Machine shops keep asking us for something that moves heavy castings between pallets, conveyors and their machines, because the hoist and two men are too slow. I want us to offer a heavy-duty three-axis gantry robot, about 30 a year. It carries 200 kg including the gripper, at 1 m/s on the level and 0.5 m/s up and down, and pulls away at 2 m/s² level and 1 m/s² lifting. The stroke should be at least 1.55 m long, 1.1 m across and 0.55 m high, with the gripper face coming down to 1.45 m above the floor. It should come back to the same spot within 0.3 mm.

It has to fit real halls. Clear height is 4.2 m. A conveyor or machine table up to 2.2 m wide and 1.6 m tall comes in at floor level through one long side. The other long side faces an aisle, and there the machine may take up 3.25 m at most. Customers have a concrete floor, a 500 kg crane, and 400 V three-phase with 5.5 kW for the motors. Our grippers bolt on with four M12 on a 210 mm square and two 10 mm dowels, whose places are still open, and need 24 V signals and air. Expect two shifts for five years, say 20,000 hours, in dust and stray chips, with nobody remembering to grease it. A power cut must not drop the load, and a runaway at full speed must not wreck the machine.

Our own shop is plain: nothing that can machine a three-metre piece in one go. Try to keep the build cost near $40,000 without the control cabinet.

---

## What 200 kg does to three axes

The loads add up from the gripper backwards. I estimate the ram at 103 kg, the carriage at 118 kg and the bridge with its ends at 380 kg. The lift then holds 303 kg × 9.81 = 2970 N. The cross axis moves 421 kg, so 2 m/s² takes 840 N. The long axis moves about 800 kg, which takes 1600 N. Friction and rotor inertia bring these to roughly 1150 N and 1900 N, and the lift's 303 kg × 10.81 m/s² = 3280 N to roughly 3850 N as it starts.

## Keeping the floor open

A portal on floor rails needs the least steel overhead, but its legs would sweep 1.55 m along the side where the conveyor comes in. So the runways are fixed on four columns, and only the bridge moves.

The two sides want different lengths. The far columns stand 2890 mm apart, which leaves 2490 mm between their 400 mm feet. The near columns stand 2550 mm apart and take 2950 mm over the feet. With the near span on both sides the conveyor would have 2150 mm, too little. With the far span on both, the aisle side would be 3290 mm, too long.

Nothing ties the runways together overhead except the bridge, so the columns resist sway alone. With the bridge over one pair, each column takes 421 N: at the rails, 2088 mm up, that gives 421 × 2088³ / (3EI) = 0.41 mm for a 150 × 8 square tube. A 100 × 8 tube would move 1.5 mm.

## Long straight seats from a plain shop

Runways and bridge are S235 hollow section, 300 × 200 × 8 and 200 × 200 × 8. Thirty a year pays for no casting patterns, and milling a whole tube face needs a machine that we don't have. Instead, flat-bar pads are welded on in butted lengths of 625 mm at most. After stress relief each is milled in its own setting. How each setting picks up the last, and what step between seats is allowed, must still be laid down. The cut leaves a shoulder beside every rail and behind every rack, so both are aligned by pushing them home.

With the carriage at one end, a runway carries about 5.3 kN and the longer one sags 0.24 mm at mid-span. The bridge sags 0.08 mm under 4130 N. The ram hangs 293 mm in front of the bridge's centre line, and the closed tube takes that twist at 2 MPa of shear.

## Driving both ends of the bridge

All axes use module 3 helical racks and 20-tooth pinions, 200 mm a turn. At 3000 rpm, 10:1 gives 1 m/s and 20:1 gives 0.5 m/s.

Driving the near side alone would rack the bridge. The carriage at its far end pulls 840 N at 1.6 m from the rack, a 4.7 kN sideways couple on blocks 285 mm apart. Two motors would cure this, but need a second drive kept in step, and a fault in one twists the bridge. I use one 2 kW motor, a right-angle reducer with two outputs, a cross shaft behind the bridge and a bevel box at the far end. Clamp hubs on the shaft bring the pinions into phase. The price is wind-up: with the carriage at the far end, 40 Nm over the 1512 mm tube, 40 mm across with a 3 mm wall, lets the far pinion lag by 0.2 mm, which springs back at rest.

| Axis | Needed | Rated | Peak | Peak torque / reducer limit |
|---|---|---|---|---|
| Long | 1900 N | 1860 N | 5580 N | 178 / 220 Nm |
| Cross | 1150 N | 1420 N | 4260 N | 136 / 220 Nm |
| Lift | 2970 N held, 3850 N starting | 3680 N | 11,040 N | 352 / 450 Nm |

Each pinion shaft runs in two taper roller bearings. Each reducer sits in a slotted plate that moves ±3 mm to set the mesh.

## A ram that carries its own rails

Rails on the carriage would have to be as long as the stroke plus the guide length. With the rails on the ram and six blocks inside a box, the box is only 420 mm high. The ram is a 120 × 100 × 8 tube, 1325 mm long. At its lowest, 400 N at the tool plate, from 200 kg at 2 m/s², bends it about 0.1 mm.

The box is four plates, 20 mm thick, around the ram. They are bolted up, squared, then drilled and reamed together for dowels, so hole spacing can't fight the fit. They stay a matched set. A 4 mm strip behind the far blocks is ground to the gap measured at assembly, so the blocks aren't strained.

The saddle hangs by a milled rib on three of its six blocks. Its drive stands on a wing beside the box.

## Stopping when the controller doesn't

Each end of travel has a software limit, an end switch and a stop. On the level axes the stop is a pair of hydraulic absorbers side by side, good for 350 J each. The cross carriage brings ½ × 421 × 1² = 210 J, and an estimated 285 J with its rotor. A motor still pushing at its peak adds 4260 N × 0.02 m = 85 J, which makes 370 J, too much for one absorber, and at that axis's near end the switch trips only 3 mm before the absorbers are met. On the long axis two stops share an estimated 470 J, and with the carriage at one end one of them takes about 310 J. The motor's push can bring that to 310 + 112 = 422 J. A pair takes 700 J in the same 20 mm. The cross rack ends short of the stops, where the pairs need the width. Each absorber block bears on a solid shoulder, so its screws don't take the blow.

The lift has a spring-applied brake of 15 Nm. The load asks 2970 N × 0.0318 m / 20 = 4.7 Nm of it, so it holds three times over. Polyurethane buffers end the stroke.

Going down, the lift motor's peak of 3 × 6.37 = 19 Nm would overpower that brake. So the lift's end switches work a relay in the cabinet that cuts the motor's torque and the brake's current together, without the controller. The switches are normally closed, so a broken wire stops the lift too. A held key bridges the relay and lets the ram creep past them onto its buffers.

## Cables, air and oil

Three cable chains serve the axes. Between the first two, the lines run inside the bridge tube. Signals and air go down inside the ram to ports in the tool plate, beside the M12 threads. One dowel sits 40 mm off centre, so a gripper fits one way only. A pump oils the cross and lift blocks and felt pinions on all four racks. The long-axis blocks carry oil cartridges.

## Building and servicing it

Columns go up first, then the runways, bolted on and levelled. Blocks slide on from ends whose plates unscrew. The bridge is lowered on and squared within 1.5 mm of play round its screws, and only then dowelled. The long-axis drive with its cross shaft, the saddle, the ram, the other two drives and the chains follow. Before the lift motor comes off or a gripper is changed, the ram is let down on its buffers.

## Check against the brief

- **Payload, speed, acceleration:** met by calculation. The long and lift axes briefly exceed their rated force, well inside peak.
- **Stroke:** met, 1.74 × 1.21 × 0.62 m between end switches. Gripper face down to 1.305 m: met.
- **Return within 0.3 mm:** to be tested. The mesh has about 0.2 mm of backlash, so positions should be approached from one side.
- **Hall height:** met, about 3.8 m with the lift chain at its highest.
- **Conveyor opening:** met, 2.49 m wide and 1.85 m high. Aisle side: met, 2.95 m over the feet and 3.05 m with the lift motor at the front end of travel.
- **Crane:** met. The heaviest lift is the far runway, about 315 kg with rails.
- **Supply:** not shown. The motors' ratings alone make 2 + 1.5 + 2 = 5.5 kW. Their losses and short peaks come on top. The draw with all axes starting must be worked out, and the controller must stagger them if it passes 5.5 kW.
- **Gripper interface, signals and air:** met, with four M12 on a 210 mm square, a 24 V socket and an air port. The dowel places, 135 mm either side of centre with one 40 mm across, need the buyer's word.
- **20,000 hours:** not shown. I estimate 30,000 h for the cross guides; the other guides, the racks and the gears have yet to be calculated.
- **No greasing:** not shown. How long the pump's 0.5 l and the long-axis cartridges last has to be worked out.
- **Dust and chips:** to be tested. Blocks have wipers and the drives are IP65, but racks and rails are open. All end plates but the bridge's far one have threads for optional covers.
- **Power cut:** met for the lift by its brake; the gripper must keep its own grip. There is no second brake or counterbalance, so nobody may stand under the load; the fence to keep people out isn't in the model yet. Whoever changes a gripper does stand there, so he first lets the ram down on its two buffers with the held key, over free floor. They carry the 2970 N without the brake, at 2970 / (2 × 707 mm²) = 2.1 N/mm², with the gripper face 1.245 m above the floor. The buffers' maker must confirm that pressure.
- **Full-speed runaway:** to be tested. The level axes' absorbers are sized for full speed with the motor still pushing: at most 422 J against 700 J at each stop. The torque on the gears as the rotors stop, and the pull on the sixteen M20 anchors in the concrete floor, must be calculated before release. The lift relies on its brake to stop it in the 60 mm between end switch and buffers, once the switch has cut the motor's torque. Whether the brake then closes soon enough for the 60 mm is to be tested. With the absorbers of the cross axis pushed right in, the tool plate clears the near column caps by 9 mm and the far runway by 10 mm.
- **$40,000:** not costed. Stock tube and short milled pads serve it, but the parts list has to be priced first.

One limit stays with the user: at the sides of the work space, a load wider than the 320 mm tool plate must stay below the runways and column caps.

design.py (build123d, millimetres) builds the pieces and their assembly, and ends with product, the parts list, where each made piece names the folder of its shop programs. Its other words: bodies: what moves as one, the first standing still; joins: how the copies of a body hold; joints: a tree, each at 0 in the pose drawn; stops: copies that meet at the end of a range; loops: pins that close a linkage; couples: gears, screws, belts and cables; cables: drawn only; order: each copy with the way it comes from, and how far; show: about six seconds of the product at work; stands: false if it is held, hung or bolted down; mounted: what a wall, door or bench holds; carries: the load of its use; yearly: how many are made in a year; spec: the ratings, loads, sizes and flows of such a product; drives: what moves each axis; tools: tool points with their payload; tolerances: datums, sizes and fits that matter, by piece. Part 1 of 4:

FILE: design.py
"""Heavy-duty three-axis gantry robot: X along the runways, Y along the bridge, Z the ram."""

import math
from collections import defaultdict
from contextlib import contextmanager
from functools import cache

from build123d import *


# ---------------------------------------------------------------- stock and fasteners
WALL, CORNER = 8, 12  # all square tubes
THIN, THICK = 12, 20  # end and reducer plates; carriage plates
SHEET, BEND_R = 3, 3
PAD, PAD_BAR = 12, 16  # a rail's seat, and the bar from which it is milled on the weldment
LEDGE, RACK_LEDGE_H = 6, 5  # the reference shoulder that this leaves beside each rail and behind each rack
# The pads are welded on in butted lengths, each one set-up of the mill, where a gantry mill would take a row whole
X_RAIL_PAD_L, Y_RAIL_PAD_L, Z_RAIL_PAD_L, X_RACK_PAD_L, Y_RACK_PAD_L, Z_RACK_PAD_L = 560, 600, 400, 500, 625, 375
RIB_W, RIB_H = 10, 3  # reference edge for the guide blocks on the faced plates
PITCH = {5: 0.8, 6: 1, 8: 1.25, 10: 1.5, 12: 1.75, 16: 2, 20: 2.5}
CLEARANCE = {5: 5.5, 6: 6.6, 8: 9, 10: 11, 12: 13.5, 16: 17.5}
RECESS = {6: (11, 7), 8: (14, 9), 10: (18, 11)}  # counterbores for ISO 4762
BUTTON_RECESS = 14.5  # counterbore for ISO 7380 M8
WASHER = {8: (8.4, 16, 1.6), 10: (10.5, 20, 2), 12: (13, 24, 2.5), 16: (17, 30, 3)}  # ISO 7089
RUN = 0.03  # radial play in bought bearings
PRESS = 0.02  # a dowel's tight hole is reamed so much under its size
SINK = 2.24  # diameter of an ISO 10642 head, in screw diameters


def grid(dx, dy, x=0, y=0):
    return [(x + i * dx / 2, y + j * dy / 2) for i in (-1, 1) for j in (-1, 1)]


def row(length, pitch):
    """Evenly spaced stations, centred on a length."""
    count = int((length - 30) // pitch) + 1
    return [(length - (count - 1) * pitch) / 2 + k * pitch for k in range(count)]


def diagonal(circle):
    return grid(circle / math.sqrt(2), circle / math.sqrt(2))


# ---------------------------------------------------------------- columns and runways
COLUMN, COLUMN_TOP = 150, 1810
FOOT, FOOT_T = 400, 15
ANCHORS, ANCHOR_D = grid(350, 350), 22  # for M20 anchors
LEVELLERS = [(175, -50), (-175, 50)]  # M16, for the jack bolts that level the frame before it is grouted
GUSSET_W, GUSSET_H, GUSSET_T = 70, 120, 10
CAP_L, CAP_W = 250, 370
CAP_BOLTS = grid(120, 210)
GAUGE, NEAR_SPAN, FAR_SPAN = 1950, 2550, 2890
RUNWAY_W, RUNWAY_H = 300, 200
RUNWAY_Z = COLUMN_TOP + 2 * THICK
RUNWAY_TOP = RUNWAY_Z + RUNWAY_H
OVERHANG = CAP_L / 2 - THIN
END_W, END_H = 310, 280
RUNWAY_COVER_HOLES, BRIDGE_COVER_HOLES = [(y, 268) for y in (-130, 0, 130)], [(-80, 14), (158, 14), (158, 190)]  # M6, for optional way covers
RUNWAY_END_SCREWS, BRIDGE_END_SCREWS = grid(200, 100), grid(100, 100)

# ---------------------------------------------------------------- guides, racks and drives
# Profile rails to ISO 12090-1: width, height, screw, hole pitch, depth of the counterbore
RAIL_30, RAIL_25 = (28, 26, 8, 80, 12), (23, 22, 6, 60, 9)
# Blocks: rail, height, width, steel length, length over the wipers, screws along and across, oil cartridge
X_BLOCK, Y_BLOCK, Z_BLOCK = (RAIL_30, 45, 60, 93, 120, 60, 40, 70), (RAIL_25, 40, 48, 79, 105, 50, 35, 0), (RAIL_30, 45, 60, 70, 97, 40, 40, 0)
MODULE, TOOTH_PITCH, TEETH, FELT_TEETH = 3, 10, 20, 17  # helical, 200 mm a turn
HELIX = math.acos(math.pi * MODULE / TOOTH_PITCH)
PRESSURE = math.atan(math.tan(math.radians(20)) / math.cos(HELIX))
BACKLASH = 0.2
PINION_R, FELT_R = TEETH * TOOTH_PITCH / math.tau, FELT_TEETH * TOOTH_PITCH / math.tau
RACK, RACK_BACK, RACK_HOLE, RACK_SCREW_PITCH, RACK_PAD_W = 29, 26, 17, 125, 25  # back and holes from the pitch line
RACK_DOWEL, RACK_DOWEL_DEPTH = (RACK_SCREW_PITCH, RACK_HOLE), 11  # one in each pad
FOOT_CHAMFER = 1  # on rails and racks, clear of the corner beside a pad's shoulder
RACK_GAP = 3  # between a rack and the plate that passes over it
MESH = THIN + THICK + RACK_GAP + RACK / 2  # reducer flange to the rack's middle
FLANGE, FLANGE_T, PILOT, FLANGE_SCREWS = 115, 22, 110, diagonal(130)  # output face of a 115 class planetary reducer
FLANGE_RECESS = (BUTTON_RECESS, 5)  # the flange screws go in from behind the plate
SHAFT, SHOULDER, SHAFT_L, SHAFT_ROOT = 32, 40, 50, 15
KEY_W, KEY_H, KEY_L, KEY_DEPTH = 10, 8, 36, 5  # DIN 6885 A
PINION_W, END_WASHER_D, END_WASHER_T = 31, 45, 12
MOUNT_L, MOUNT_W, MOUNT_SLOT, PINION_HOLE = 190, 145, 6, 90
MOUNT_SCREWS = [(x, y) for x in (-50, 0, 50) for y in (-82, 82)]
MOTOR_SCREWS, MOTOR_SCREW_L, MOTOR_SHAFT, MOTOR_SHAFT_L, SPIGOT, SPIGOT_L = diagonal(100), 150, 19, 22, 80, 2.5  # flange IEC FF100 with a short shaft
SOCKET_Z, SOCKET_PITCH, PLUG_L = 38, 26, 24
# Motors: width, length, length of the stator, its diameter, the rotor's diameter, length of the brake. The short ones have the larger
# rotors, so that all three give their rated torque at 14 kPa in the air gap
X_MOTOR, Y_MOTOR, Z_MOTOR = (100, 155, 96, 92, 56, 0), (124, 75, 41, 116, 76, 0), (130, 100, 49, 122, 80, 20)
TIE_SCREWS, BRAKE_D = {Y_MOTOR: diagonal(104), Z_MOTOR: diagonal(142)}, 118
X_REDUCER_L, Y_REDUCER_L, Z_REDUCER_L, BEVEL_BOX_L = 180, 55, 70, 150
X_RATIO, Y_RATIO, Z_RATIO = 10, 10, 20
STOP_L, STOP_W, STOP_H, STOP_SCREWS, STOP_SCREW_SEAT = 90, 65, 40, [(30, 0), (75, 0)], 6
STOP_PAD_L, STOP_PAD_W, STOP_PAD_H = 105, 70, 20  # its shoulder stands behind the block and takes the blow
ABSORBER_D, ABSORBER_PITCH, ABSORBER_L, ABSORBER_GRIP, ABSORBER_Z = 25, 1.5, 85, 18, 24
ABSORBER_LANES = (-16.5, 16.5)  # a pair in each stop, for full speed with the motor still pushing
ABSORBER_NUT, ABSORBER_FLATS, STROKE, HEAD_D, HEAD_L, ROD = 5, 30, 20, 26, 12, 8
ABSORBER_REACH = ABSORBER_NUT + STROKE + HEAD_L
BUFFER_D, BUFFER_L = 30, 25
STRIKER_W, STRIKER_H, STRIKER_SCREWS = 50, 35, [(0, -17), (0, 17)]  # with a dowel between them
HEEL, SHORT_NOSE, LONG_NOSE = 30, 10, 88  # a striker's ends, from its screws
SWITCH_L, LONG_SWITCH_L, SWITCH_GAP, SWITCH_LANES, SWITCH_REACH, HOLDER_T = 45, 80, 2, (-28, 0, 28), 128, 8
HOLDER_SCREWS = [(0, -12), (0, 12)]
FLAG_L, FLAG_W, FLAG_T, FLAG_SCREWS = 120, 16, 8, [(-40, 0), (40, 0)]
REFERENCE = 150  # where each axis passes its reference switch
SWITCH_LEAD = 3  # a switch senses a flag's edge this far before its axis; allowed for at the near end of Y, where home lies close
TIE_T, TIE_REACH, TIE_HIGH, TIE_LOW = 1.5, 11.5, 10.4, 4.4  # cable ties: strap, eye to loop, loops for cables and for a pipe
TIE_W, DECK_TIE_W = 23, 74
LUG_L, LUG_Z = 20, 3.5  # earth lugs


def trips(ends, lead=0):
    """An axis' positions at the middles of its three flags, from those at which its end switches trip."""
    return ends[0] - lead - FLAG_L / 2, REFERENCE, ends[1] + FLAG_L / 2


def rack_bed(length):
    """Where the row of pads under a rack begins."""
    screws = row(length, RACK_SCREW_PITCH)
    return screws[0] - RACK_SCREW_PITCH / 2, len(screws) * RACK_SCREW_PITCH


def rack_dowels(length, pad):
    start, bed = rack_bed(length)
    return [(start + x + RACK_DOWEL[0], RACK_DOWEL[1]) for x in range(0, bed, pad)]


# ---------------------------------------------------------------- X axis
X_RANGE, X_SWITCHED = (-70, 1710), (-50, 1690)  # to the shock absorbers' heads, and to the end switches
X_RAIL_Y, X_RAIL_START, NEAR_RAIL_L, FAR_RAIL_L, RAIL_PAD_W = 120, -105, 2760, 3080, 35
X_RACK_START, X_RACK_L, X_RACK_PAD = 30, 2000, 25
CARRIAGE_Z = RUNWAY_TOP + PAD + X_BLOCK[1]
CARRIAGE_REAR, CARRIAGE_FRONT, CARRIAGE_W = 85, 705, 320
X_BLOCKS = (345, 630)
X_PINION, X_FELT_X = (220, -22), 110
X_MOUNT_SCREWS = [(x, y) for x, y in MOUNT_SCREWS if x]  # the corners only, where a driver passes the cross shaft
X_FELT = (X_FELT_X, X_PINION[1] - PINION_R + FELT_R)
X_STRIKER = (625, 50)
X_STOPS = [(X_STRIKER[0] + way * (nose + ABSORBER_REACH) + end, way) for way, nose, end in zip((-1, 1), (HEEL, LONG_NOSE), X_RANGE)]
X_SWITCH_X = 350
X_SWITCH_Z = CARRIAGE_Z + THICK / 2 - SWITCH_REACH
X_FLAGS = [(X_SWITCH_X + x, X_SWITCH_Z + lane) for x, lane in zip(trips(X_SWITCHED), SWITCH_LANES)]
FRAME_EARTH = (1080, 1885)

# ---------------------------------------------------------------- bridge and Y axis
# With a shock absorber pushed right in, the tool plate clears the near column caps by 9 and the far runway by 10, at any height
Y_RANGE, Y_SWITCHED = (-6, 1230), (-3, 1210)
SHOE_REAR, SHOE_T, SHOE_TOE_T = 295, 37, 16
SHOE_REAR_SCREWS, SHOE_TOE_SCREWS = [(405, y) for y in (-120, 0, 120)], [(688, y) for y in (-120, 0, 120)]  # M10 and M8
SHOE_HOLES = {10: (13, 24, 13), 8: (11, 20, 10)}  # hole and counterbore: 1.5 of play all round, to square the bridge
SHOE_DOWELS, DECK_TIE = [(345, 60), (688, -60)], (389, 90)  # reamed through shoe and end carriage once the bridge runs true
BRIDGE, BRIDGE_X = 200, 530
BRIDGE_BOTTOM = CARRIAGE_Z + THICK + SHOE_T
BRIDGE_Z, BRIDGE_TOP = BRIDGE_BOTTOM + BRIDGE / 2, BRIDGE_BOTTOM + BRIDGE
BRIDGE_BACK, BRIDGE_FRONT = BRIDGE_X - BRIDGE / 2, BRIDGE_X + BRIDGE / 2
BRIDGE_START = THIN - CARRIAGE_W / 2
BRIDGE_L = GAUGE - 2 * BRIDGE_START
Y_RAIL_Z, Y_RAIL_START, Y_RAIL_L, Y_PAD_W = 80, -135, 2220, 30
Y_RACK_START, Y_RACK_L, RACK_PAD = 80, 1625, 20  # the rack ends short of the stops, so that their absorbers can be drawn out
Y_BLOCKS = (110, 310, 455)  # one pair under the drive, two astride the ram, for 30 000 h with 200 kg
Y_PINION = (110, BRIDGE_Z - 10)
Y_FELT = (Y_PINION[0] + 24 * TOOTH_PITCH, Y_PINION[1] + PINION_R - FELT_R)
Y_STRIKERS, Y_STOP_Z = (32, 470), BRIDGE_Z - 12
Y_STOPS = [(y + way * (nose + ABSORBER_REACH) + end, way) for y, way, nose, end in zip(Y_STRIKERS, (-1, 1), (SHORT_NOSE, LONG_NOSE), Y_RANGE)]
SADDLE_X = BRIDGE_FRONT + PAD + Y_BLOCK[1]
Y_SWITCH_X, Y_SWITCH_Y = SADDLE_X + THICK / 2 - SWITCH_REACH, 387
Y_FLAGS = [(Y_SWITCH_X + lane, Y_SWITCH_Y + y) for y, lane in zip(trips(Y_SWITCHED, SWITCH_LEAD), SWITCH_LANES)]
# Cross shaft behind the bridge
PILLOW_H, PILLOW_SCREWS, PILLOW_FOOT = 49.2, [(-68.5, 0), (68.5, 0)], 18  # UCP208
SHELVES, SHELF_W, SHELF_T, SHELF_REAR, SHELF_FRONT = (640, 1280), 60, 15, 120, 500
CROSS_Z = BRIDGE_BOTTOM + PILLOW_H
CROSS_RISE = CROSS_Z - (CARRIAGE_Z + THICK + THIN)
SIDE_SHOULDER, HUB_L, HUB_D, DISC_D, DISC_T, DISC_R = 92, 48, 54, 84, 12, 34
SIDE_END = SIDE_SHOULDER + SHAFT_L
STUB_COLLAR, STUB_SPIGOT, CROSS_WALL, CROSS_D = 15, 30, 3, SHOULDER - 0.05  # ground, so that the bearings slide on
CROSS_START = SIDE_END + DISC_T + SHAFT_L + STUB_COLLAR
CROSS_L = GAUGE - 2 * CROSS_START
CABLE_HOLE, CABLE_IN, CABLE_OUT_Y = 50, (330, BRIDGE_Z + 20), 830
BRIDGE_BOX, PUMP = (520, BRIDGE_Z + 45), (900, BRIDGE_Z)
BRIDGE_EARTHS, BRIDGE_TIE, SHELF_TIE_X = [(430, BRIDGE_Z - 25), (430, BRIDGE_Z + 13)], (476, 400), 205
BOX_SCREWS, BOX_T, BOX_PORTS, PUMP_SCREWS, PUMP_PORTS = [(-68, 0), (68, 0)], 22, [18 * k - 54 for k in range(7)], [(-65, 50), (65, 50)], (-40, -20, 0, 20, 40)

# ---------------------------------------------------------------- carriage and ram
RAM_X, RAM_Y, RAM_D, RAM_W, RAM_FOOT, RAM_L = 823, 380, 120, 100, 1365, 1325
RAM_TOP = RAM_FOOT + RAM_L
BOX_Z, BOX_H = 2360, 420
BOX_BOTTOM, BOX_TOP = BOX_Z - BOX_H / 2, BOX_Z + BOX_H / 2
STRIP_T, STRIP_L = 4, 380  # fitting strip between the far side plate and its blocks
BOX_Y, BOX_INNER = RAM_Y + STRIP_T / 2, RAM_W / 2 + PAD + Z_BLOCK[1] + STRIP_T / 2
BOX_HALF = BOX_INNER + THICK
BOX_NEAR, BOX_FAR = BOX_Y - BOX_HALF, BOX_Y + BOX_HALF
BOX_REAR, BOX_FRONT = SADDLE_X + THICK, RAM_X + RAM_D / 2 + RACK_PAD + RACK + RACK_GAP
BOX_SCREW_Z, BOX_DOWEL_Z = (-177, -59, 59, 177), (-140, 140)
BOX_EDGE_SCREWS = [(side * (BOX_INNER + THICK / 2), z) for side in (-1, 1) for z in BOX_SCREW_Z]
# The ram box is a matched set: bolted up and squared, then drilled and reamed through saddle and front plate into the side plates, which have the tight holes
BOX_DOWELS = [(side * (BOX_INNER + THICK / 2), z) for side in (-1, 1) for z in BOX_DOWEL_Z]
FRONT_DOWELS, FRONT_EYE_Y = BOX_DOWELS[:2], 55
WING_START, WING_TOP, TOWER_START = 20, 2392, 202
WINDOW_Y, WINDOW_Z, WINDOW_L, WINDOW_H = 387, 2458, 200, 36
MOTOR_CABLE_HOLE, Y_CABLE_X, CARRIAGE_EARTH, SADDLE_TIE, SIDE_TIES = 40, 742, (234, 2530), (458, 2285), [(735, 2476), (885, 2476)]
# The carriage's oil distributor on the far side plate; its middle seven lines go in through that plate
DISTRIBUTOR, DISTRIBUTOR_L, DISTRIBUTOR_W, DISTRIBUTOR_SCREWS, NIPPLE = (782, 2290), 240, 25, [(-108, 0), (108, 0)], 6
OIL_OUTLETS, OIL_HOLE_X = [15 * k - 90 for k in range(13)], 730
Z_BLOCKS = (-140, 0, 140)
Z_RAIL_START, Z_RAIL_L, Z_RACK_START, Z_RACK_L = 1475, 1200, 1520, 1090
Z_PINION = (362, 2450)
Z_FELT = (Z_PINION[0] + PINION_R - FELT_R, 2190)
RAM_CAP_D, RAM_CAP_W, RAM_PLATE_T, RAM_CAP_SCREWS, RAM_CABLE_HOLE = 250, 260, 25, grid(72, 56), 36
RAM_CAP_EYES = [(30, 95), (-30, -95)]  # M10, for the lifting eyes
COLLAR_W, COLLAR_H, COLLAR_T, COLLAR_RECESS = 100, 100, 45, 14
COLLAR_SCREWS, COLLAR_FEET = grid(56, 54, 0, 47), (-12, 12)
COLLAR_SIDES = [(0, RAM_D / 2), (90, RAM_W / 2), (180, RAM_D / 2), (270, RAM_W / 2)]
TOOL, TOOL_SCREWS, TOOL_DOWELS = 320, grid(210, 210), [(0, -135), (40, 135)]  # 4 x M12; the two 10 H7 let a gripper go on one way only
RAM_DOWELS = [(-35, 0), (35, 20)]  # between the ram's foot and the tool plate, which goes on one way only
TOOL_PORTS, LEAD_HOLE_Z = [(-82, 100), (-82, 68)], 132  # socket and air port beside the collar, where a hand reaches them
TOP_BUFFER_X, LIFT_STOP_X, LIFT_STOP_REACH, LIFT_STOP_W, LIFT_STOP_SCREWS = 12, -45, 34, 50, [(-14, 0), (14, 0)]
Z_RANGE = (BOX_TOP + BUFFER_L - RAM_TOP, BOX_BOTTOM - THIN - BUFFER_L - RAM_FOOT - COLLAR_H)
Z_SWITCHED = (Z_RANGE[0] + 60, Z_RANGE[1] - 60)  # the brake alone stops the loaded ram within 60
Z_SWITCH_Z, CARRIAGE_BOX = 2500, (RAM_Y, 2545)
Z_FLAGS = [(RAM_Y + lane, Z_SWITCH_Z - z) for z, lane in zip(trips(Z_SWITCHED), SWITCH_LANES)]

# ---------------------------------------------------------------- cable chains
CHAIN_H, CHAIN_SIDE, CHAIN_PIN, CHAIN_PLAY = 60, 4, 18, 0.2
CHAIN_END, CHAIN_END_T, CHAIN_FOOT, CHAIN_SCREW, COMB_T = 40, 5, 22, 28, 2.5  # end brackets, from their pin
# Width, bend radius, links in the bend, in the fixed run and in the moving run, side of the moving end's bracket
X_CHAIN, Y_CHAIN, Z_CHAIN = (150, 100, 5, 14, 3, -1), (100, 110, 4, 9, 3, -1), (60, 87, 3, 8, 7, 1)
X_BRACKET_T, X_BRACKET_SCREWS = 6, [(165, -140), (225, -140)]
X_BEND = (-5, -240, CARRIAGE_Z + THICK + X_BRACKET_T + CHAIN_H / 2 - X_CHAIN[1])
Y_BEND = (545, -90, BRIDGE_TOP + SHEET + CHAIN_H / 2 + Y_CHAIN[1])
Z_BEND = (796, 295, 3370)
X_TRAY_START, X_TRAY_L, X_TRAY_W, X_TRAY_WALL, X_TRAY_LIP, X_TRAY_SCREW_Z = -170, 1400, 180, 44, 24, 32
X_TRAY_Z = X_BEND[2] - X_CHAIN[1] - CHAIN_H / 2 - SHEET
X_TRAY_Y = -RUNWAY_W / 2 - X_TRAY_W / 2
X_TRAY_SCREWS = row(X_TRAY_L, 300)
OUTLET, OUTLET_L, OUTLET_W, OUTLET_SCREWS, CONNECTOR_H, ENTRY_T = (960, -225), 40, 106, grid(68, 80), 28, 4
Y_TRAY_START, Y_TRAY_L, Y_TRAY_W, Y_TRAY_WALL = -55, 1875, 130, 36
Y_TRAY_SCREWS = row(Y_TRAY_L, 400)
POST_Y, POST_W, POST_TOP, POST_FOOT_Y, POST_FOOT_L, POST_FOOT_SCREWS = 140, 25, 2612, 115, 90, [(-33, 0), (-5, 0)]
Y_BRACKET_Z, Y_BRACKET_L, Y_BRACKET_DROP, Y_BRACKET_SCREWS = Y_BEND[2] + Y_CHAIN[1] - CHAIN_H / 2, 55, 105, (30, 85)
UPRIGHT_W, UPRIGHT_Z, UPRIGHT_H, TAB_W, TAB_H = 78, 2435, 425, 44, 110
UPRIGHT_D = BOX_NEAR - (Z_BEND[1] - Z_CHAIN[1] - CHAIN_H / 2 - SHEET)
TAB_SCREWS, UPRIGHT_SLOT = grid(130, 70, 0, TAB_H / 2), (24, 50, 20, 44)  # slot: from the web, up, wide, long
RAM_BRACKET_W, RAM_BRACKET_H, RAM_BRACKET_L, RAM_BRACKET_SCREWS = 60, 40, 38, [(-16, 25), (16, 25)]
RAM_BRACKET_Y = Z_BEND[1] + Z_CHAIN[1] + CHAIN_H / 2

# ---------------------------------------------------------------- cables
POWER, SIGNAL, AIR, EARTH, SMALL = 10, 6.5, 8, 5, 4


def lanes(sizes):
    """Side by side, 1 apart: each cable's middle from the first one's edge."""
    return {name: sum(list(sizes.values())[:k]) + k + d / 2 for k, (name, d) in enumerate(sizes.items())}


CARRIED = {"Z power": POWER, "Z encoder": SIGNAL, "carriage trunk": SIGNAL, "Y power": POWER, "Y encoder": SIGNAL, "tool": SIGNAL, "air": AIR}
IN_X_CHAIN = {"X power": POWER, "X encoder": SIGNAL, "earth": EARTH, "bridge trunk": SIGNAL, **CARRIED}
IN_Y_CHAIN = {"Z oil": SMALL, **dict(list(CARRIED.items())[:3]), "Y oil": SMALL, **dict(list(CARRIED.items())[3:]), "earth": EARTH}
X_LANES, Y_LANES = lanes(IN_X_CHAIN), {name: u - 38 for name, u in lanes(IN_Y_CHAIN).items()}
ENTRIES = {name: (8 if k % 2 else -8, 46 - u) for k, (name, u) in enumerate(X_LANES.items())}  # staggered, about the outlet


def link_pitch(chain):
    return 2 * chain[1] * math.sin(math.pi / 2 / chain[2])


def chain_end(chain, moving):
    """How far the fixed or the moving end lies from the bend's centre."""
    return chain[3 + moving] * link_pitch(chain) + CHAIN_END


def chain_screws(chain, moving=None):
    """An end bracket's screws, from the bend's centre or from its own pin."""
    pin = 0 if moving is None else chain_end(chain, moving) - CHAIN_END
    return [(pin + CHAIN_SCREW, side * (chain[0] / 2 - 18)) for side in (-1, 1)]


def chain_pins(chain, travel=0):
    """From the fixed end (at -Y) round the bend to the moving end (at +Y); the bend rolls half as far as that end travels along X."""
    _, r, bend, fixed, moving, _ = chain
    pitch, centre = link_pitch(chain), travel / 2
    for _ in range(4):
        lying, u = divmod(fixed * pitch - centre + 1e-9, pitch)
        first = math.acos((u * u + 2 * r * r - pitch * pitch) / (2 * r * math.hypot(r, u))) - math.atan2(u, r)
        pins = [Vector((fixed - k) * pitch, -r) for k in range(int(lying) + 1)]
        pins += [Vector(centre - r * math.sin(a), -r * math.cos(a)) for a in (first + k * math.pi / bend for k in range(bend))]
        x = pins[-1].X + math.sqrt(pitch ** 2 - (r - pins[-1].Y) ** 2)
        pins += [Vector(x + k * pitch, r) for k in range(fixed + bend + moving + 1 - len(pins))]
        centre += (moving * pitch + travel - pins[-1].X) / 2
    return pins


def chain_folds(chain, travel=0):
    """How far each link is folded against the one before it, in degrees."""
    pins = chain_pins(chain, travel)
    ways = [Vector(-1, 0)] + [b - a for a, b in zip(pins, pins[1:])]
    return [a.get_angle(b) for a, b in zip(ways, ways[1:])]


def block_screws(block, x=0, y=0):
    return grid(block[5], block[6], x, y)


def moved(points, x, y):
    return [(u + x, v + y) for u, v in points]


def turned(points):
    return [(v, u) for u, v in points]


def overturned(points):
    return [(u, -v) for u, v in points]


# ================================================================ features
LOW = (Align.CENTER, Align.CENTER, Align.MIN)
HIGH = (Align.CENTER, Align.CENTER, Align.MAX)
ALONG = (Align.MIN, Align.CENTER, Align.MIN)
X, Y, Z = Vector(1, 0, 0), Vector(0, 1, 0), Vector(0, 0, 1)
FLIP = Rot(180, 0, 0)


def at(x, y, z, along=X, up=Z):
    return Location(Plane((x, y, z), along, up))


def round_profile(points):
    """A face of (radius, z) points, to revolve about Z."""
    return Face(Wire.make_polygon([(r, 0, z) for r, z in points]))


def stepped(*steps):
    """The profile of a shaft from (diameter, from, to) steps."""
    return round_profile([(0, steps[0][1]), *((d / 2, z) for d, *ends in steps for z in ends), (0, steps[-1][2])])


def drilled(face, points, d, depth=None):
    with Locations(face), Locations(*points):
        Hole(d / 2, depth)


def recessed(face, points, hole, d, depth):
    with Locations(face), Locations(*points):
        CounterBoreHole(hole / 2, d / 2, depth)


def counterbored(face, points, screw, depth=None):
    recessed(face, points, CLEARANCE[screw], RECESS[screw][0], depth or RECESS[screw][1])


def blind(face, points, d, depth, pilot=None):
    """A blind thread, or with a pilot a reamed hole; the drill goes deeper and leaves its point."""
    core = pilot or round(d - PITCH[d] + 0.01, 1)
    floor = depth + 3
    tool = Solid.revolve(round_profile([(0, 0), (d / 2, 0), (d / 2, -depth), (core / 2, -depth), (core / 2, -floor), (0, -floor - 0.3 * core)]), 360, Axis.Z)
    with Locations(face), Locations(*points):
        add(tool, mode=Mode.SUBTRACT)


def tube_section(w, h):
    with BuildSketch(Plane.YZ) as section:
        RectangleRounded(w, h, CORNER)
        RectangleRounded(w - 2 * WALL, h - 2 * WALL, CORNER - WALL, mode=Mode.SUBTRACT)
    return section.sketch


def folded_section(plane, points):
    """Sheet that lies to the left of a line of square corners, bent at each of them."""
    corners = [Vector(p) for p in points]
    ways = [(b - a).normalized() for a, b in zip(corners, corners[1:])]
    lefts = [Z.cross(way) * SHEET for way in ways]
    inner = [p + shift for p, shift in zip(corners, [lefts[0], *(a + b for a, b in zip(lefts, lefts[1:])), lefts[-1]])]
    with BuildSketch(plane) as section:
        Polygon(*corners, *inner[::-1], align=None)
        for k in range(1, len(corners) - 1):
            tight, wide = (inner[k], corners[k]) if ways[k - 1].cross(ways[k]).Z > 0 else (corners[k], inner[k])
            fillet(section.vertices().sort_by_distance(wide)[0], BEND_R + SHEET)
            fillet(section.vertices().sort_by_distance(tight)[0], BEND_R)
    return section.sketch


def keyway(face):
    """A closed keyway along the face's X, sunk into a shaft."""
    with BuildSketch(Plane(face)) as slot:
        SlotOverall(KEY_L, KEY_W)
    extrude(slot.sketch, -KEY_DEPTH, mode=Mode.SUBTRACT)


# ================================================================ columns
def make_foot_plate():
    with BuildPart() as part:
        with BuildSketch():
            RectangleRounded(FOOT, FOOT, 15)
        extrude(amount=FOOT_T)
        drilled(Pos(Z=FOOT_T), ANCHORS + [(0, 0)], ANCHOR_D)  # the middle one vents the column
        drilled(Pos(Z=FOOT_T), LEVELLERS, 16)
    return part.part


def make_column_tube():
    with BuildPart() as part:
        extrude(tube_section(COLUMN, COLUMN), COLUMN_TOP - FOOT_T)
    return part.part


def make_gusset():
    with BuildPart() as part:
        with BuildSketch():
            Polygon((10, 0), (GUSSET_W, 0), (GUSSET_W, 5), (5, GUSSET_H), (0, GUSSET_H), (0, 10), align=None)  # the heel clears the column's weld
        extrude(amount=GUSSET_T)
    return part.part


def cap_plate(hole):
    with BuildPart() as part:
        with BuildSketch():
            RectangleRounded(CAP_L, CAP_W, 5)
        extrude(amount=THICK)
        drilled(Pos(Z=THICK), CAP_BOLTS, hole)
    return part.part


def make_column_cap():
    return cap_plate(CLEARANCE[16])


def make_runway_seat():
    return cap_plate(16)


# ================================================================ runways
def stop_holes(stops, across):
    return [(along + way * u, across) for along, way in stops for u, _ in STOP_SCREWS]


def runway_tube(span, rail_length, near):
    """From its rear end along X; the rail and stop threads run on through the wall."""
    with BuildPart() as part:
        extrude(tube_section(RUNWAY_W, RUNWAY_H), span + 2 * OVERHANG)
        rails = [(X_RAIL_START + x, side * X_RAIL_Y) for side in (-1, 1) for x in row(rail_length, RAIL_30[3])]
        drilled(Pos(OVERHANG, 0, RUNWAY_H / 2), rails + stop_holes(X_STOPS, X_STRIKER[1]), 8, WALL + 2)
        if near:
            middle = RUNWAY_Z + RUNWAY_H / 2
            tray = [(X_TRAY_START + k * X_TRAY_L + x, X_TRAY_Z + X_TRAY_SCREW_Z) for k in (0, 1) for x in X_TRAY_SCREWS] + [FRAME_EARTH]
            drilled(at(OVERHANG, -RUNWAY_W / 2, -middle, X, -Y), tray, 6, WALL + 2)
            drilled(at(OVERHANG, RUNWAY_W / 2, -middle, X, Y), [(x + u, -z) for x, z in X_FLAGS for u, _ in FLAG_SCREWS], 5, WALL + 2)
    return part.part


def make_near_runway():
    return runway_tube(NEAR_SPAN, NEAR_RAIL_L, True)


def make_far_runway():
    return runway_tube(FAR_SPAN, FAR_RAIL_L, False)


def ledged(length, back, width, seat, top):
    """A pad along X, whose seat ends in a shoulder at y = back."""
    with BuildSketch(Plane.YZ) as section:
        edge = back + LEDGE
        Polygon((edge - width, 0), (edge, 0), (edge, top), (back, top), (back, seat), (edge - width, seat), align=None)
    extrude(section.sketch, length, dir=X)


def rail_pad(length, width, rail, rail_length):
    with BuildPart() as part:
        ledged(length, rail[0] / 2, width, PAD, PAD_BAR)
        drilled(Pos(Z=PAD), [(x, 0) for x in row(rail_length, rail[3]) if x < length], rail[2])
    return part.part


def rack_pad(length, height):
    """About its rack's pitch line."""
    with BuildPart() as part:
        ledged(length, RACK_BACK, RACK_PAD_W, height, height + RACK_LEDGE_H)
        blind(Pos(Z=height), [(x, RACK_HOLE) for x in row(length, RACK_SCREW_PITCH)], 8, 12.5)
        drilled(Pos(Z=height), [RACK_DOWEL], 8 - PRESS, RACK_DOWEL_DEPTH + 3)
    return part.part


def make_x_rail_pad():
    return rail_pad(X_RAIL_PAD_L, RAIL_PAD_W, RAIL_30, NEAR_RAIL_L)


def make_near_rail_pad():
    """The last of its row."""
    return rail_pad(NEAR_RAIL_L % X_RAIL_PAD_L, RAIL_PAD_W, RAIL_30, NEAR_RAIL_L)


def make_far_rail_pad():
    """The last of its row."""
    return rail_pad(FAR_RAIL_L % X_RAIL_PAD_L, RAIL_PAD_W, RAIL_30, FAR_RAIL_L)


def make_x_rack_pad():
    return rack_pad(X_RACK_PAD_L, X_RACK_PAD)


def make_stop_pad():
    with BuildPart() as part:
        Box(STOP_PAD_L, STOP_PAD_W, STOP_PAD_H, align=ALONG)
        with Locations((0, 0, THIN)):
            Box(STOP_L, STOP_PAD_W, STOP_PAD_H, align=ALONG, mode=Mode.SUBTRACT)
        drilled(Pos(Z=THIN), STOP_SCREWS, 8)
    return part.part


def runway_end(width, screws):
    with BuildPart() as part:
        with BuildSketch() as outline:
            Rectangle(width, END_H, align=(Align.CENTER, Align.MIN))
            fillet(outline.vertices().group_by(Axis.Y)[-1], 15)
        extrude(amount=THIN)
        if screws:
            drilled(Pos(0, RUNWAY_H / 2, THIN), screws, CLEARANCE[8])
        drilled(Pos(Z=THIN), RUNWAY_COVER_HOLES, 6)
    return part.part


def make_runway_front_plate():
    return runway_end(END_W, [])


def make_runway_rear_plate():
    """Screwed on, so that the blocks can be run onto the rails"""
    return runway_end(RUNWAY_W, RUNWAY_END_SCREWS)


def bulkhead(w, h, thickness, screws, hole, x=0, d=8):
    """Dressed to the bore of its tube before welding."""
    with BuildPart() as part:
        with BuildSketch():
            RectangleRounded(w - 2 * WALL, h - 2 * WALL, 5)
            with Locations((x, 0)):
                Circle(hole / 2, mode=Mode.SUBTRACT)
        extrude(amount=thickness)
        drilled(Pos(Z=thickness), screws, d)
    return part.part


def make_runway_bulkhead():
    return bulkhead(RUNWAY_W, RUNWAY_H, THIN, RUNWAY_END_SCREWS, 60)


def make_stop_block():
    """The screws' heads lie below the two shock absorbers, which go in last."""
    with BuildPart() as part:
        Box(STOP_L, STOP_W, STOP_H, align=ALONG)
        recessed(Pos(Z=STOP_H), STOP_SCREWS, CLEARANCE[8], BUTTON_RECESS, STOP_H - STOP_SCREW_SEAT)
        recessed(at(STOP_L, 0, ABSORBER_Z, Y, X), [(u, 0) for u in ABSORBER_LANES], ABSORBER_D, ABSORBER_D + 1, STOP_L - ABSORBER_GRIP)  # M25 x 1.5
    return part.part


def make_striker(nose):
    with BuildPart() as part:
        with Locations((-HEEL, 0, -STRIKER_H)):
            Box(HEEL + nose, STRIKER_W, STRIKER_H, align=ALONG)
        blind(Pos(), STRIKER_SCREWS, 8, 17)
        drilled(Pos(), [(0, 0)], 10, 18)  # H7
    return part.part


def make_switch_flag():
    with BuildPart() as part:
        Box(FLAG_L, FLAG_W, FLAG_T, align=LOW)
        with Locations(Pos(Z=FLAG_T)), Locations(*FLAG_SCREWS):
            CounterSinkHole(CLEARANCE[5] / 2, SINK * 5 / 2, counter_sink_angle=90)
    return part.part


def make_switch_holder():
    with BuildPart() as part:
        with Locations((-12, 0)):
            Box(SWITCH_REACH + SWITCH_LANES[-1] + 28, 45, HOLDER_T, align=ALONG)
        drilled(Pos(Z=HOLDER_T), HOLDER_SCREWS, CLEARANCE[6])
        drilled(Pos(Z=HOLDER_T), [(SWITCH_REACH + lane, 0) for lane in SWITCH_LANES], 12)  # M12 x 1
    return part.part


# ================================================================ bridge
def make_end_carriage():
    """Its origin lies on the pinion's axis, at the underside."""
    with BuildPart() as part:
        top = Pos(-X_PINION[0], -X_PINION[1], THICK)
        with Locations(top * Pos(CARRIAGE_REAR, 0, -THICK)):
            Box(CARRIAGE_FRONT - CARRIAGE_REAR, CARRIAGE_W, THICK, align=ALONG)
        with Locations(top * Pos(CARRIAGE_REAR, X_RAIL_Y + X_BLOCK[2] / 2, -THICK)):
            Box(CARRIAGE_FRONT - CARRIAGE_REAR, RIB_W, RIB_H, align=(Align.MIN, Align.MIN, Align.MAX))
        drilled(top, [X_PINION], PINION_HOLE)
        counterbored(top, [p for x in X_BLOCKS for side in (-1, 1) for p in block_screws(X_BLOCK, x, side * X_RAIL_Y)] + moved(STRIKER_SCREWS, *X_STRIKER), 8)
        drilled(top, moved(X_MOUNT_SCREWS, *X_PINION) + SHOE_TOE_SCREWS, 8)
        drilled(top, SHOE_REAR_SCREWS + [X_FELT], 10)
        drilled(top, SHOE_DOWELS + [X_STRIKER], 10 - PRESS)
        drilled(top, X_BRACKET_SCREWS, 6)
        blind(top * at(X_SWITCH_X, CARRIAGE_W / 2, -THICK / 2, -Z, Y), HOLDER_SCREWS, 6, 14)
    return part.part


def make_bridge_shoe():
    """Its origin lies under the bridge's centre line."""
    with BuildPart() as part:
        with BuildSketch(Plane.XZ):
            rear, step, front = SHOE_REAR - BRIDGE_X, BRIDGE / 2, CARRIAGE_FRONT - BRIDGE_X
            Polygon((rear, 0), (front, 0), (front, SHOE_TOE_T), (step, SHOE_TOE_T), (step, SHOE_T), (rear, SHOE_T), align=None)
        extrude(amount=CARRIAGE_W / 2, both=True)
        recessed(Pos(-BRIDGE_X, 0, SHOE_T), SHOE_REAR_SCREWS, *SHOE_HOLES[10])
        recessed(Pos(-BRIDGE_X, 0, SHOE_TOE_T), SHOE_TOE_SCREWS, *SHOE_HOLES[8])
        blind(Pos(-BRIDGE_X, 0, SHOE_T), [DECK_TIE], 6, 11)
        drilled(Pos(-BRIDGE_X, 0, SHOE_T), SHOE_DOWELS, 10 - PRESS)
    return part.part


def make_bridge_tube():
    """From its near end along X, with the rail face up (Z) and the tray face at +Y."""
    with BuildPart() as part:
        extrude(tube_section(BRIDGE, BRIDGE), BRIDGE_L)
        front = Pos(-BRIDGE_START, -BRIDGE_Z, BRIDGE / 2)
        back = at(-BRIDGE_START, -BRIDGE_Z, -BRIDGE / 2, Y, -Z)
        top = at(-BRIDGE_START, BRIDGE / 2, -BRIDGE_X, Z, Y)
        drilled(front, [(Y_RAIL_START + y, BRIDGE_Z + side * Y_RAIL_Z) for side in (-1, 1) for y in row(Y_RAIL_L, RAIL_25[3])], 6, WALL + 2)
        drilled(front, stop_holes(Y_STOPS, Y_STOP_Z), 8, WALL + 2)
        drilled(back, turned([CABLE_IN]), CABLE_HOLE, WALL + 2)
        drilled(back, turned(moved(BOX_SCREWS, *BRIDGE_BOX) + moved(PUMP_SCREWS, *PUMP) + BRIDGE_EARTHS), 6, WALL + 2)
        drilled(top, [(Y_BEND[0], CABLE_OUT_Y)], CABLE_HOLE, WALL + 2)
        drilled(top, [(Y_BEND[0], Y_TRAY_START + y) for y in Y_TRAY_SCREWS] + moved(turned(chain_screws(Y_CHAIN, 0)), *Y_BEND[:2]), 6, WALL + 2)
        bottom = at(-BRIDGE_START, -BRIDGE / 2, -BRIDGE_X, X, -Y)
        drilled(bottom, [(y + u, x) for x, y in Y_FLAGS for u, _ in FLAG_SCREWS], 5, WALL + 2)
        drilled(bottom, turned([BRIDGE_TIE]), 6, WALL + 2)
    return part.part


def make_y_rail_pad():
    return rail_pad(Y_RAIL_PAD_L, Y_PAD_W, RAIL_25, Y_RAIL_L)


def make_y_rail_end_pad():
    return rail_pad(Y_RAIL_L % Y_RAIL_PAD_L, Y_PAD_W, RAIL_25, Y_RAIL_L)


def make_y_rack_pad():
    return rack_pad(Y_RACK_PAD_L, RACK_PAD)


def make_y_rack_end_pad():
    return rack_pad(rack_bed(Y_RACK_L)[1] % Y_RACK_PAD_L, RACK_PAD)


def make_bridge_near_plate():
    with BuildPart() as part:
        with BuildSketch() as outline:
            front, high = CARRIAGE_FRONT - BRIDGE_X, BRIDGE + 12
            Polygon((-150, 0), (front, 0), (front, high), (-85, high), (-118, BRIDGE - 15), align=None)
            fillet(outline.vertices().group_by(Axis.X)[-1], 10)
        extrude(amount=THIN)
        drilled(Pos(Z=THIN), BRIDGE_COVER_HOLES, 6)
    return part.part


def make_bridge_far_plate():
    with BuildPart() as part:
        with BuildSketch() as outline:
            with Locations((-BRIDGE / 2, 0)):
                Rectangle(CARRIAGE_FRONT - BRIDGE_BACK, BRIDGE, align=(Align.MIN, Align.CENTER))
            fillet(outline.vertices().group_by(Axis.X)[-1], 15)
        extrude(amount=THIN)
        drilled(Pos(Z=THIN), BRIDGE_END_SCREWS, CLEARANCE[8])
    return part.part


def make_bridge_bulkhead():
    return bulkhead(BRIDGE, BRIDGE, THIN, BRIDGE_END_SCREWS, 60)


def make_bearing_shelf():
    with BuildPart() as part:
        Box(SHELF_FRONT - SHELF_REAR, SHELF_W, SHELF_T, align=ALONG)
        drilled(Pos(X_PINION[0] - SHELF_REAR, 0, SHELF_T), PILLOW_SCREWS, 12)
        drilled(Pos(Z=SHELF_T), [(SHELF_TIE_X - SHELF_REAR, 0)], 6)
    return part.part


def make_cross_tube():
    with BuildPart() as part:
        with BuildSketch():
            Circle(CROSS_D / 2)
            Circle(SHOULDER / 2 - CROSS_WALL, mode=Mode.SUBTRACT)
        extrude(amount=CROSS_L)
    return part.part


STUB_SPIGOT_D = SHOULDER - 2 * CROSS_WALL - 0.3
STUB_D = SHAFT - 0.02


def make_shaft_stub():
    with BuildPart() as part:
        revolve(stepped((STUB_SPIGOT_D, -STUB_SPIGOT, 0), (CROSS_D, 0, STUB_COLLAR), (STUB_D, STUB_COLLAR, STUB_COLLAR + SHAFT_L)), Axis.Z)
        ends = part.edges().filter_by(GeomType.CIRCLE).group_by(Axis.Z)
        chamfer(ends[0] + ends[-1], 1)
    return part.part


def reducer_plate(slot_angle):
    with BuildPart() as part:
        with BuildSketch():
            RectangleRounded(MOUNT_W, MOUNT_L, 5)
            Circle(PILOT / 2, mode=Mode.SUBTRACT)  # H7 for the reducer's pilot
            with Locations(*MOUNT_SCREWS):
                SlotCenterToCenter(MOUNT_SLOT, CLEARANCE[8], rotation=slot_angle, mode=Mode.SUBTRACT)
        extrude(amount=THIN)
        chamfer(part.edges().filter_by(GeomType.CIRCLE).filter_by(lambda e: e.radius > 50).sort_by(Axis.Z)[-1], 0.5)
        recessed(FLIP, FLANGE_SCREWS, CLEARANCE[8], *FLANGE_RECESS)
    return part.part


def make_reducer_plate():
    return reducer_plate(90)


def make_lift_reducer_plate():
    return reducer_plate(0)


def make_end_washer():
    with BuildPart() as part:
        Cylinder(END_WASHER_D / 2, END_WASHER_T, align=LOW)
        with Locations(Pos(Z=END_WASHER_T)):
            CounterSinkHole(CLEARANCE[12] / 2, SINK * 12 / 2, counter_sink_angle=90)
    return part.part


# ================================================================ carriage
def make_saddle():
    """Seen from the front, about the middle of the box. It hangs on the upper blocks by the rib on its back."""
    with BuildPart() as part:
        front = Pos(-BOX_Y, -BOX_Z, THICK)
        with BuildSketch() as outline:
            wing, tower, ledge = WING_START - BOX_Y, TOWER_START - BOX_Y, WING_TOP - BOX_Z
            Polygon((wing, -BOX_H / 2), (BOX_HALF, -BOX_H / 2), (BOX_HALF, BOX_H / 2), (tower, BOX_H / 2), (tower, ledge), (wing, ledge), align=None)
            fillet(outline.vertices().sort_by_distance((tower, ledge))[0], 12)  # the cutter's radius
            with Locations((WINDOW_Y - BOX_Y, WINDOW_Z - BOX_Z)):
                SlotOverall(WINDOW_L, WINDOW_H, mode=Mode.SUBTRACT)
        extrude(amount=THICK)
        with Locations(front * Pos(WING_START, BRIDGE_Z + Y_RAIL_Z + Y_BLOCK[2] / 2, -THICK)):
            Box(BOX_FAR - WING_START, RIB_W, RIB_H, align=(Align.MIN, Align.MIN, Align.MAX))
        drilled(front, [Y_PINION], PINION_HOLE)
        counterbored(front, [p for y in Y_BLOCKS for side in (-1, 1) for p in block_screws(Y_BLOCK, y, BRIDGE_Z + side * Y_RAIL_Z)], 6)
        counterbored(front, [p for y in Y_STRIKERS for p in moved(STRIKER_SCREWS, y, Y_STOP_Z)], 8)
        counterbored(FLIP, BOX_EDGE_SCREWS, 8)
        drilled(Pos(Z=THICK), BOX_DOWELS, 8)  # H7, reamed together with the side plates
        drilled(front, [(y, Y_STOP_Z) for y in Y_STRIKERS], 10 - PRESS)
        drilled(front, moved(MOUNT_SCREWS, *Y_PINION), 8)
        drilled(front, [Y_FELT], 10)
        drilled(front, [(RAM_Y + lane, Z_SWITCH_Z) for lane in SWITCH_LANES], 12)  # M12 x 1
        drilled(front, moved(BOX_SCREWS, *CARRIAGE_BOX) + [CARRIAGE_EARTH, SADDLE_TIE], 6)
        blind(front * at(Y_SWITCH_Y, BOX_BOTTOM, -THICK / 2, Z, -Y), HOLDER_SCREWS, 6, 10)
        blind(front * at(POST_FOOT_Y, WING_TOP, -THICK / 2, X, Y), POST_FOOT_SCREWS, 8, 15)
    return part.part


Z_BLOCK_SCREWS = [p for z in Z_BLOCKS for p in block_screws(Z_BLOCK, 0, z)]
SIDE_RECESS = {1: RECESS[8][1], -1: 8}  # the far screws also pass the fitting strip

def side_plate(up):
    """Seen from outside, about the ram's centre line. The near one has Y up, the far one Y down."""
    with BuildPart() as part:
        with Locations((BOX_REAR - RAM_X, 0)):
            Box(BOX_FRONT - BOX_REAR, BOX_H, THICK, align=ALONG)
        outside = Pos(Z=THICK)
        counterbored(outside, Z_BLOCK_SCREWS, 8, SIDE_RECESS[up])
        rear, front = at(BOX_REAR - RAM_X, 0, THICK / 2, Y, -X), at(BOX_FRONT - RAM_X, 0, THICK / 2, Y, X)
        for edge in (rear, front):
            blind(edge, [(z, 0) for z in BOX_SCREW_Z], 8, 17)
        drilled(rear, [(z, 0) for z in BOX_DOWEL_Z], 8 - PRESS, 15)  # reamed through the saddle
        blind(at(-up * TOP_BUFFER_X, up * BOX_H / 2, THICK / 2, X, Y * up), [(0, 0)], 8, 13)
        blind(at(LIFT_STOP_X, -up * BOX_H / 2, THICK / 2, X, Y * -up), LIFT_STOP_SCREWS, 8, 16)
        if up < 0:
            drilled(outside, [(x - RAM_X, BOX_Z - z) for x, z in SIDE_TIES + moved(turned(DISTRIBUTOR_SCREWS), *DISTRIBUTOR)], 6)
            drilled(outside, [(OIL_HOLE_X - RAM_X, BOX_Z - DISTRIBUTOR[1] - z) for z in OIL_OUTLETS[3:-3]], CLEARANCE[6])
        else:
            with Locations((-Z_BLOCK[2] / 2, 0)):
                Box(RIB_W, BOX_H, RIB_H, align=(Align.MAX, Align.CENTER, Align.MAX))
            drilled(front, [(z, 0) for z in BOX_DOWEL_Z], 8 - PRESS, 23)  # reamed through the front plate
            drilled(outside, [(Y_CABLE_X - RAM_X, Y_PINION[1] - BOX_Z)], MOTOR_CABLE_HOLE)
            drilled(outside, moved(TAB_SCREWS, Z_BEND[0] - RAM_X, UPRIGHT_Z - BOX_Z), 6)
            drilled(outside, [(42, -62), (42, -94)], 10)  # two spare threads
    return part.part


def make_near_side_plate():
    return side_plate(1)


def make_far_side_plate():
    return side_plate(-1)


def make_fitting_strip():
    """Ground to the gap that is measured once the ram is screwed to the near side plate, so that the blocks aren't strained"""
    with BuildPart() as part:
        Box(Z_BLOCK[2], STRIP_L, STRIP_T, align=LOW)
        drilled(Pos(Z=STRIP_T), Z_BLOCK_SCREWS, CLEARANCE[8])
    return part.part


def make_front_plate():
    with BuildPart() as part:
        Box(2 * BOX_HALF, BOX_H, THICK, align=LOW)
        front = Pos(-BOX_Y, -BOX_Z, THICK)
        drilled(front, [Z_PINION], PINION_HOLE)
        counterbored(Pos(Z=THICK), BOX_EDGE_SCREWS, 8)
        drilled(front, moved(MOUNT_SCREWS, *Z_PINION), 8)
        drilled(front, [Z_FELT], 10)
        drilled(Pos(Z=THICK), FRONT_DOWELS, 8)  # H7, reamed together with the near side plate
        blind(at(FRONT_EYE_Y, BOX_H / 2, THICK / 2, X, Y), [(0, 0)], 10, 18)  # for a lifting eye
    return part.part


def make_lift_stop():
    with BuildPart() as part:
        with Locations((0, -THICK / 2)):
            Box(LIFT_STOP_W, LIFT_STOP_REACH + THICK / 2 + BUFFER_D / 2, THIN, align=(Align.CENTER, Align.MIN, Align.MIN))
        drilled(Pos(Z=THIN), LIFT_STOP_SCREWS, CLEARANCE[8])
        drilled(Pos(Z=THIN), [(0, LIFT_STOP_REACH)], 8)
    return part.part


def make_chain_post():
    """Hangs from its top along X; the threads face +Z."""
    with BuildPart() as part:
        Box(POST_TOP - WING_TOP - THIN, THICK, POST_W, align=ALONG)
        blind(Pos(POST_TOP - Y_BRACKET_Z, 0, POST_W), [(z, 0) for z in Y_BRACKET_SCREWS], 6, 12)
    return part.part


def make_post_foot():
    with BuildPart() as part:
        Box(POST_FOOT_L, THICK, THIN, align=LOW)
        drilled(Pos(Z=THIN), POST_FOOT_SCREWS, CLEARANCE[8])
    return part.part


# ================================================================ ram
def make_ram_tube():
    """From its foot along X, with the rack face up (Z)."""
    with BuildPart() as part:
        extrude(tube_section(RAM_W, RAM_D), RAM_L)
        for side in (-1, 1):
            flank = at(0, side * RAM_W / 2, 0, X, Y * side)
            drilled(flank, [(Z_RAIL_START - RAM_FOOT + z, 0) for z in row(Z_RAIL_L, RAIL_30[3])] + turned(COLLAR_SCREWS), 8, WALL + 2)
            drilled(at(0, 0, side * RAM_D / 2, X, Z * side), turned(COLLAR_SCREWS), 8, WALL + 2)
        drilled(at(-RAM_FOOT, 0, -RAM_D / 2, X, -Z), [(z + u, y - RAM_Y) for y, z in Z_FLAGS for u, _ in FLAG_SCREWS], 5, WALL + 2)
        drilled(at(LEAD_HOLE_Z, 0, -RAM_D / 2, X, -Z), [(0, 0)], CABLE_HOLE, WALL + 2)
    return part.part


def make_z_rail_pad():
    return rail_pad(Z_RAIL_PAD_L, RAIL_PAD_W, RAIL_30, Z_RAIL_L)


def make_z_rack_pad():
    return rack_pad(Z_RACK_PAD_L, RACK_PAD)


RAM_CABLE_X = -20


def make_ram_bulkhead():
    return bulkhead(RAM_D, RAM_W, THIN, RAM_CAP_SCREWS, RAM_CABLE_HOLE, RAM_CABLE_X)


def make_ram_foot():
    """Its dowel holes are reamed on the weldment, true to the rails' seats."""
    return bulkhead(RAM_D, RAM_W, THIN, RAM_DOWELS, 20, d=8 - PRESS)


def make_ram_cap():
    with BuildPart() as part:
        with BuildSketch():
            RectangleRounded(RAM_CAP_D, RAM_CAP_W, 10)
        extrude(amount=RAM_PLATE_T)
        top = Pos(Z=RAM_PLATE_T)
        counterbored(top, RAM_CAP_SCREWS, 8)
        drilled(top, [(RAM_CABLE_X, 0)], RAM_CABLE_HOLE)
        drilled(top, RAM_CAP_EYES, 10)
        drilled(top, moved(RAM_BRACKET_SCREWS, Z_BEND[0] - RAM_X, RAM_BRACKET_Y - RAM_Y), 6)
    return part.part


def make_collar_block():
    with BuildPart() as part:
        Box(COLLAR_W, COLLAR_H, COLLAR_T, align=(Align.CENTER, Align.MIN, Align.MIN))
        counterbored(Pos(Z=COLLAR_T), COLLAR_SCREWS, 8, COLLAR_RECESS)
        blind(at(0, 0, COLLAR_T / 2, X, -Y), [(x, 0) for x in COLLAR_FEET], 10, 24)
    return part.part


def collar_feet():
    """The screws from the tool plate into the four collar blocks."""
    return [tuple(Vector(face + COLLAR_T / 2, u).rotate(Axis.Z, angle))[:2] for angle, face in COLLAR_SIDES for u in COLLAR_FEET]


def make_tool_plate():
    """The tool face is up (Z)."""
    with BuildPart() as part:
        Box(TOOL, TOOL, RAM_PLATE_T, align=LOW)
        face = Pos(Z=RAM_PLATE_T)
        counterbored(face, collar_feet(), 10)
        drilled(face, TOOL_SCREWS, 12)
        blind(face, TOOL_DOWELS, 10, 15, pilot=9.8)
        drilled(face, overturned(RAM_DOWELS), 8)  # H7
        drilled(face, overturned(TOOL_PORTS), 16)  # M16 x 1.5
    return part.part


# ================================================================ trays and brackets
def tray_line(width, low, high):
    return [(-width / 2, low), (-width / 2, 0), (width / 2, 0), (width / 2, high)]


X_TRAY_LINE, Y_TRAY_LINE = tray_line(X_TRAY_W, X_TRAY_LIP, X_TRAY_WALL), tray_line(Y_TRAY_W, Y_TRAY_WALL, Y_TRAY_WALL)


def x_tray(rear):
    with BuildPart() as part:
        extrude(folded_section(Plane.YZ, X_TRAY_LINE), X_TRAY_L, dir=X)
        drilled(at(0, X_TRAY_W / 2, X_TRAY_SCREW_Z, X, Y), [(x, 0) for x in X_TRAY_SCREWS], CLEARANCE[6], 5)
        if rear:
            floor = Pos(-X_TRAY_START, -X_TRAY_Y, SHEET)
            drilled(floor, moved(chain_screws(X_CHAIN, 0), *X_BEND[:2]) + moved(OUTLET_SCREWS, *OUTLET), CLEARANCE[6])
            with BuildSketch(Plane(floor)), Locations(OUTLET):
                RectangleRounded(OUTLET_L, OUTLET_W, 8)
            extrude(amount=-SHEET, mode=Mode.SUBTRACT)
    return part.part


def make_x_rear_tray():
    return x_tray(True)


def make_x_front_tray():
    return x_tray(False)


def make_y_tray():
    with BuildPart() as part:
        extrude(folded_section(Plane.YZ, Y_TRAY_LINE), Y_TRAY_L, dir=X)
        floor = Pos(Z=SHEET)
        drilled(floor, [(y, 0) for y in Y_TRAY_SCREWS] + moved(chain_screws(Y_CHAIN, 0), Y_BEND[1] - Y_TRAY_START, 0), CLEARANCE[6])
        drilled(floor, [(CABLE_OUT_Y - Y_TRAY_START, 0)], CABLE_HOLE + 14)
    return part.part


def make_x_chain_bracket():
    """Its origin lies under the first screw on the end carriage."""
    with BuildPart() as part:
        top = Pos(-X_BRACKET_SCREWS[0][0], -X_BRACKET_SCREWS[0][1], X_BRACKET_T)
        with BuildSketch(), Locations((30, -80)):
            RectangleRounded(90, 190, 5)
        extrude(amount=X_BRACKET_T)
        drilled(top, X_BRACKET_SCREWS + moved(chain_screws(X_CHAIN, 1), *X_BEND[:2]), CLEARANCE[6])
    return part.part


Y_BRACKET_LINE = [(Y_BRACKET_L, 0), (0, 0), (0, -Y_BRACKET_DROP)]
Y_BRACKET_W = BOX_REAR - (Y_BEND[0] - Y_CHAIN[0] / 2)
Y_BRACKET_RELIEF = [(-Y_BRACKET_W, -18), (-125, -18), (-30, -Y_BRACKET_DROP), (-Y_BRACKET_W, -Y_BRACKET_DROP)]


def make_y_chain_bracket():
    """A shelf with a tapered flange, which lies against the post."""
    with BuildPart() as part:
        extrude(folded_section(Plane.YZ, Y_BRACKET_LINE), Y_BRACKET_W, dir=-X)
        with BuildSketch(Plane.XZ):
            Polygon(*Y_BRACKET_RELIEF, align=None)
        extrude(amount=SHEET, dir=Y, mode=Mode.SUBTRACT)
        drilled(at(-THICK / 2, 0, 0, -Z, -Y), [(z, 0) for z in Y_BRACKET_SCREWS], CLEARANCE[6], 5)
        drilled(Pos(Y_BEND[0] - BOX_REAR, Y_BEND[1] - POST_Y - POST_W / 2), turned(chain_screws(Y_CHAIN, 1)), CLEARANCE[6], 5)
    return part.part


UPRIGHT_LINE = [(-UPRIGHT_W / 2 - TAB_W, UPRIGHT_D - SHEET), (-UPRIGHT_W / 2, UPRIGHT_D - SHEET), (-UPRIGHT_W / 2, 0), (UPRIGHT_W / 2, 0), (UPRIGHT_W / 2, UPRIGHT_D - SHEET), (UPRIGHT_W / 2 + TAB_W, UPRIGHT_D - SHEET)]


def make_z_upright():
    """A channel with two tabs at its foot; the origin is the middle of the web's lower edge."""
    with BuildPart() as part:
        extrude(folded_section(Plane.XY, UPRIGHT_LINE), UPRIGHT_H, dir=Z)
        with Locations((0, UPRIGHT_D - SHEET - BEND_R, TAB_H)):
            Box(2 * (UPRIGHT_W + TAB_W), 10, UPRIGHT_H, align=(Align.CENTER, Align.MIN, Align.MIN), mode=Mode.SUBTRACT)
        drilled(at(0, UPRIGHT_D, 0, X, -Y), TAB_SCREWS, CLEARANCE[6], 5)
        drilled(at(0, 0, 0, X, -Y), [(x, Z_BEND[2] - z - UPRIGHT_Z) for z, x in chain_screws(Z_CHAIN, 0)], CLEARANCE[6], 5)
        with BuildSketch(Plane.YZ.offset(-UPRIGHT_W / 2)), Locations(UPRIGHT_SLOT[:2]):
            SlotOverall(UPRIGHT_SLOT[3], UPRIGHT_SLOT[2], rotation=90)
        extrude(amount=SHEET, mode=Mode.SUBTRACT)
    return part.part


RAM_BRACKET_LINE = [(0, RAM_BRACKET_H), (0, 0), (RAM_BRACKET_L, 0)]
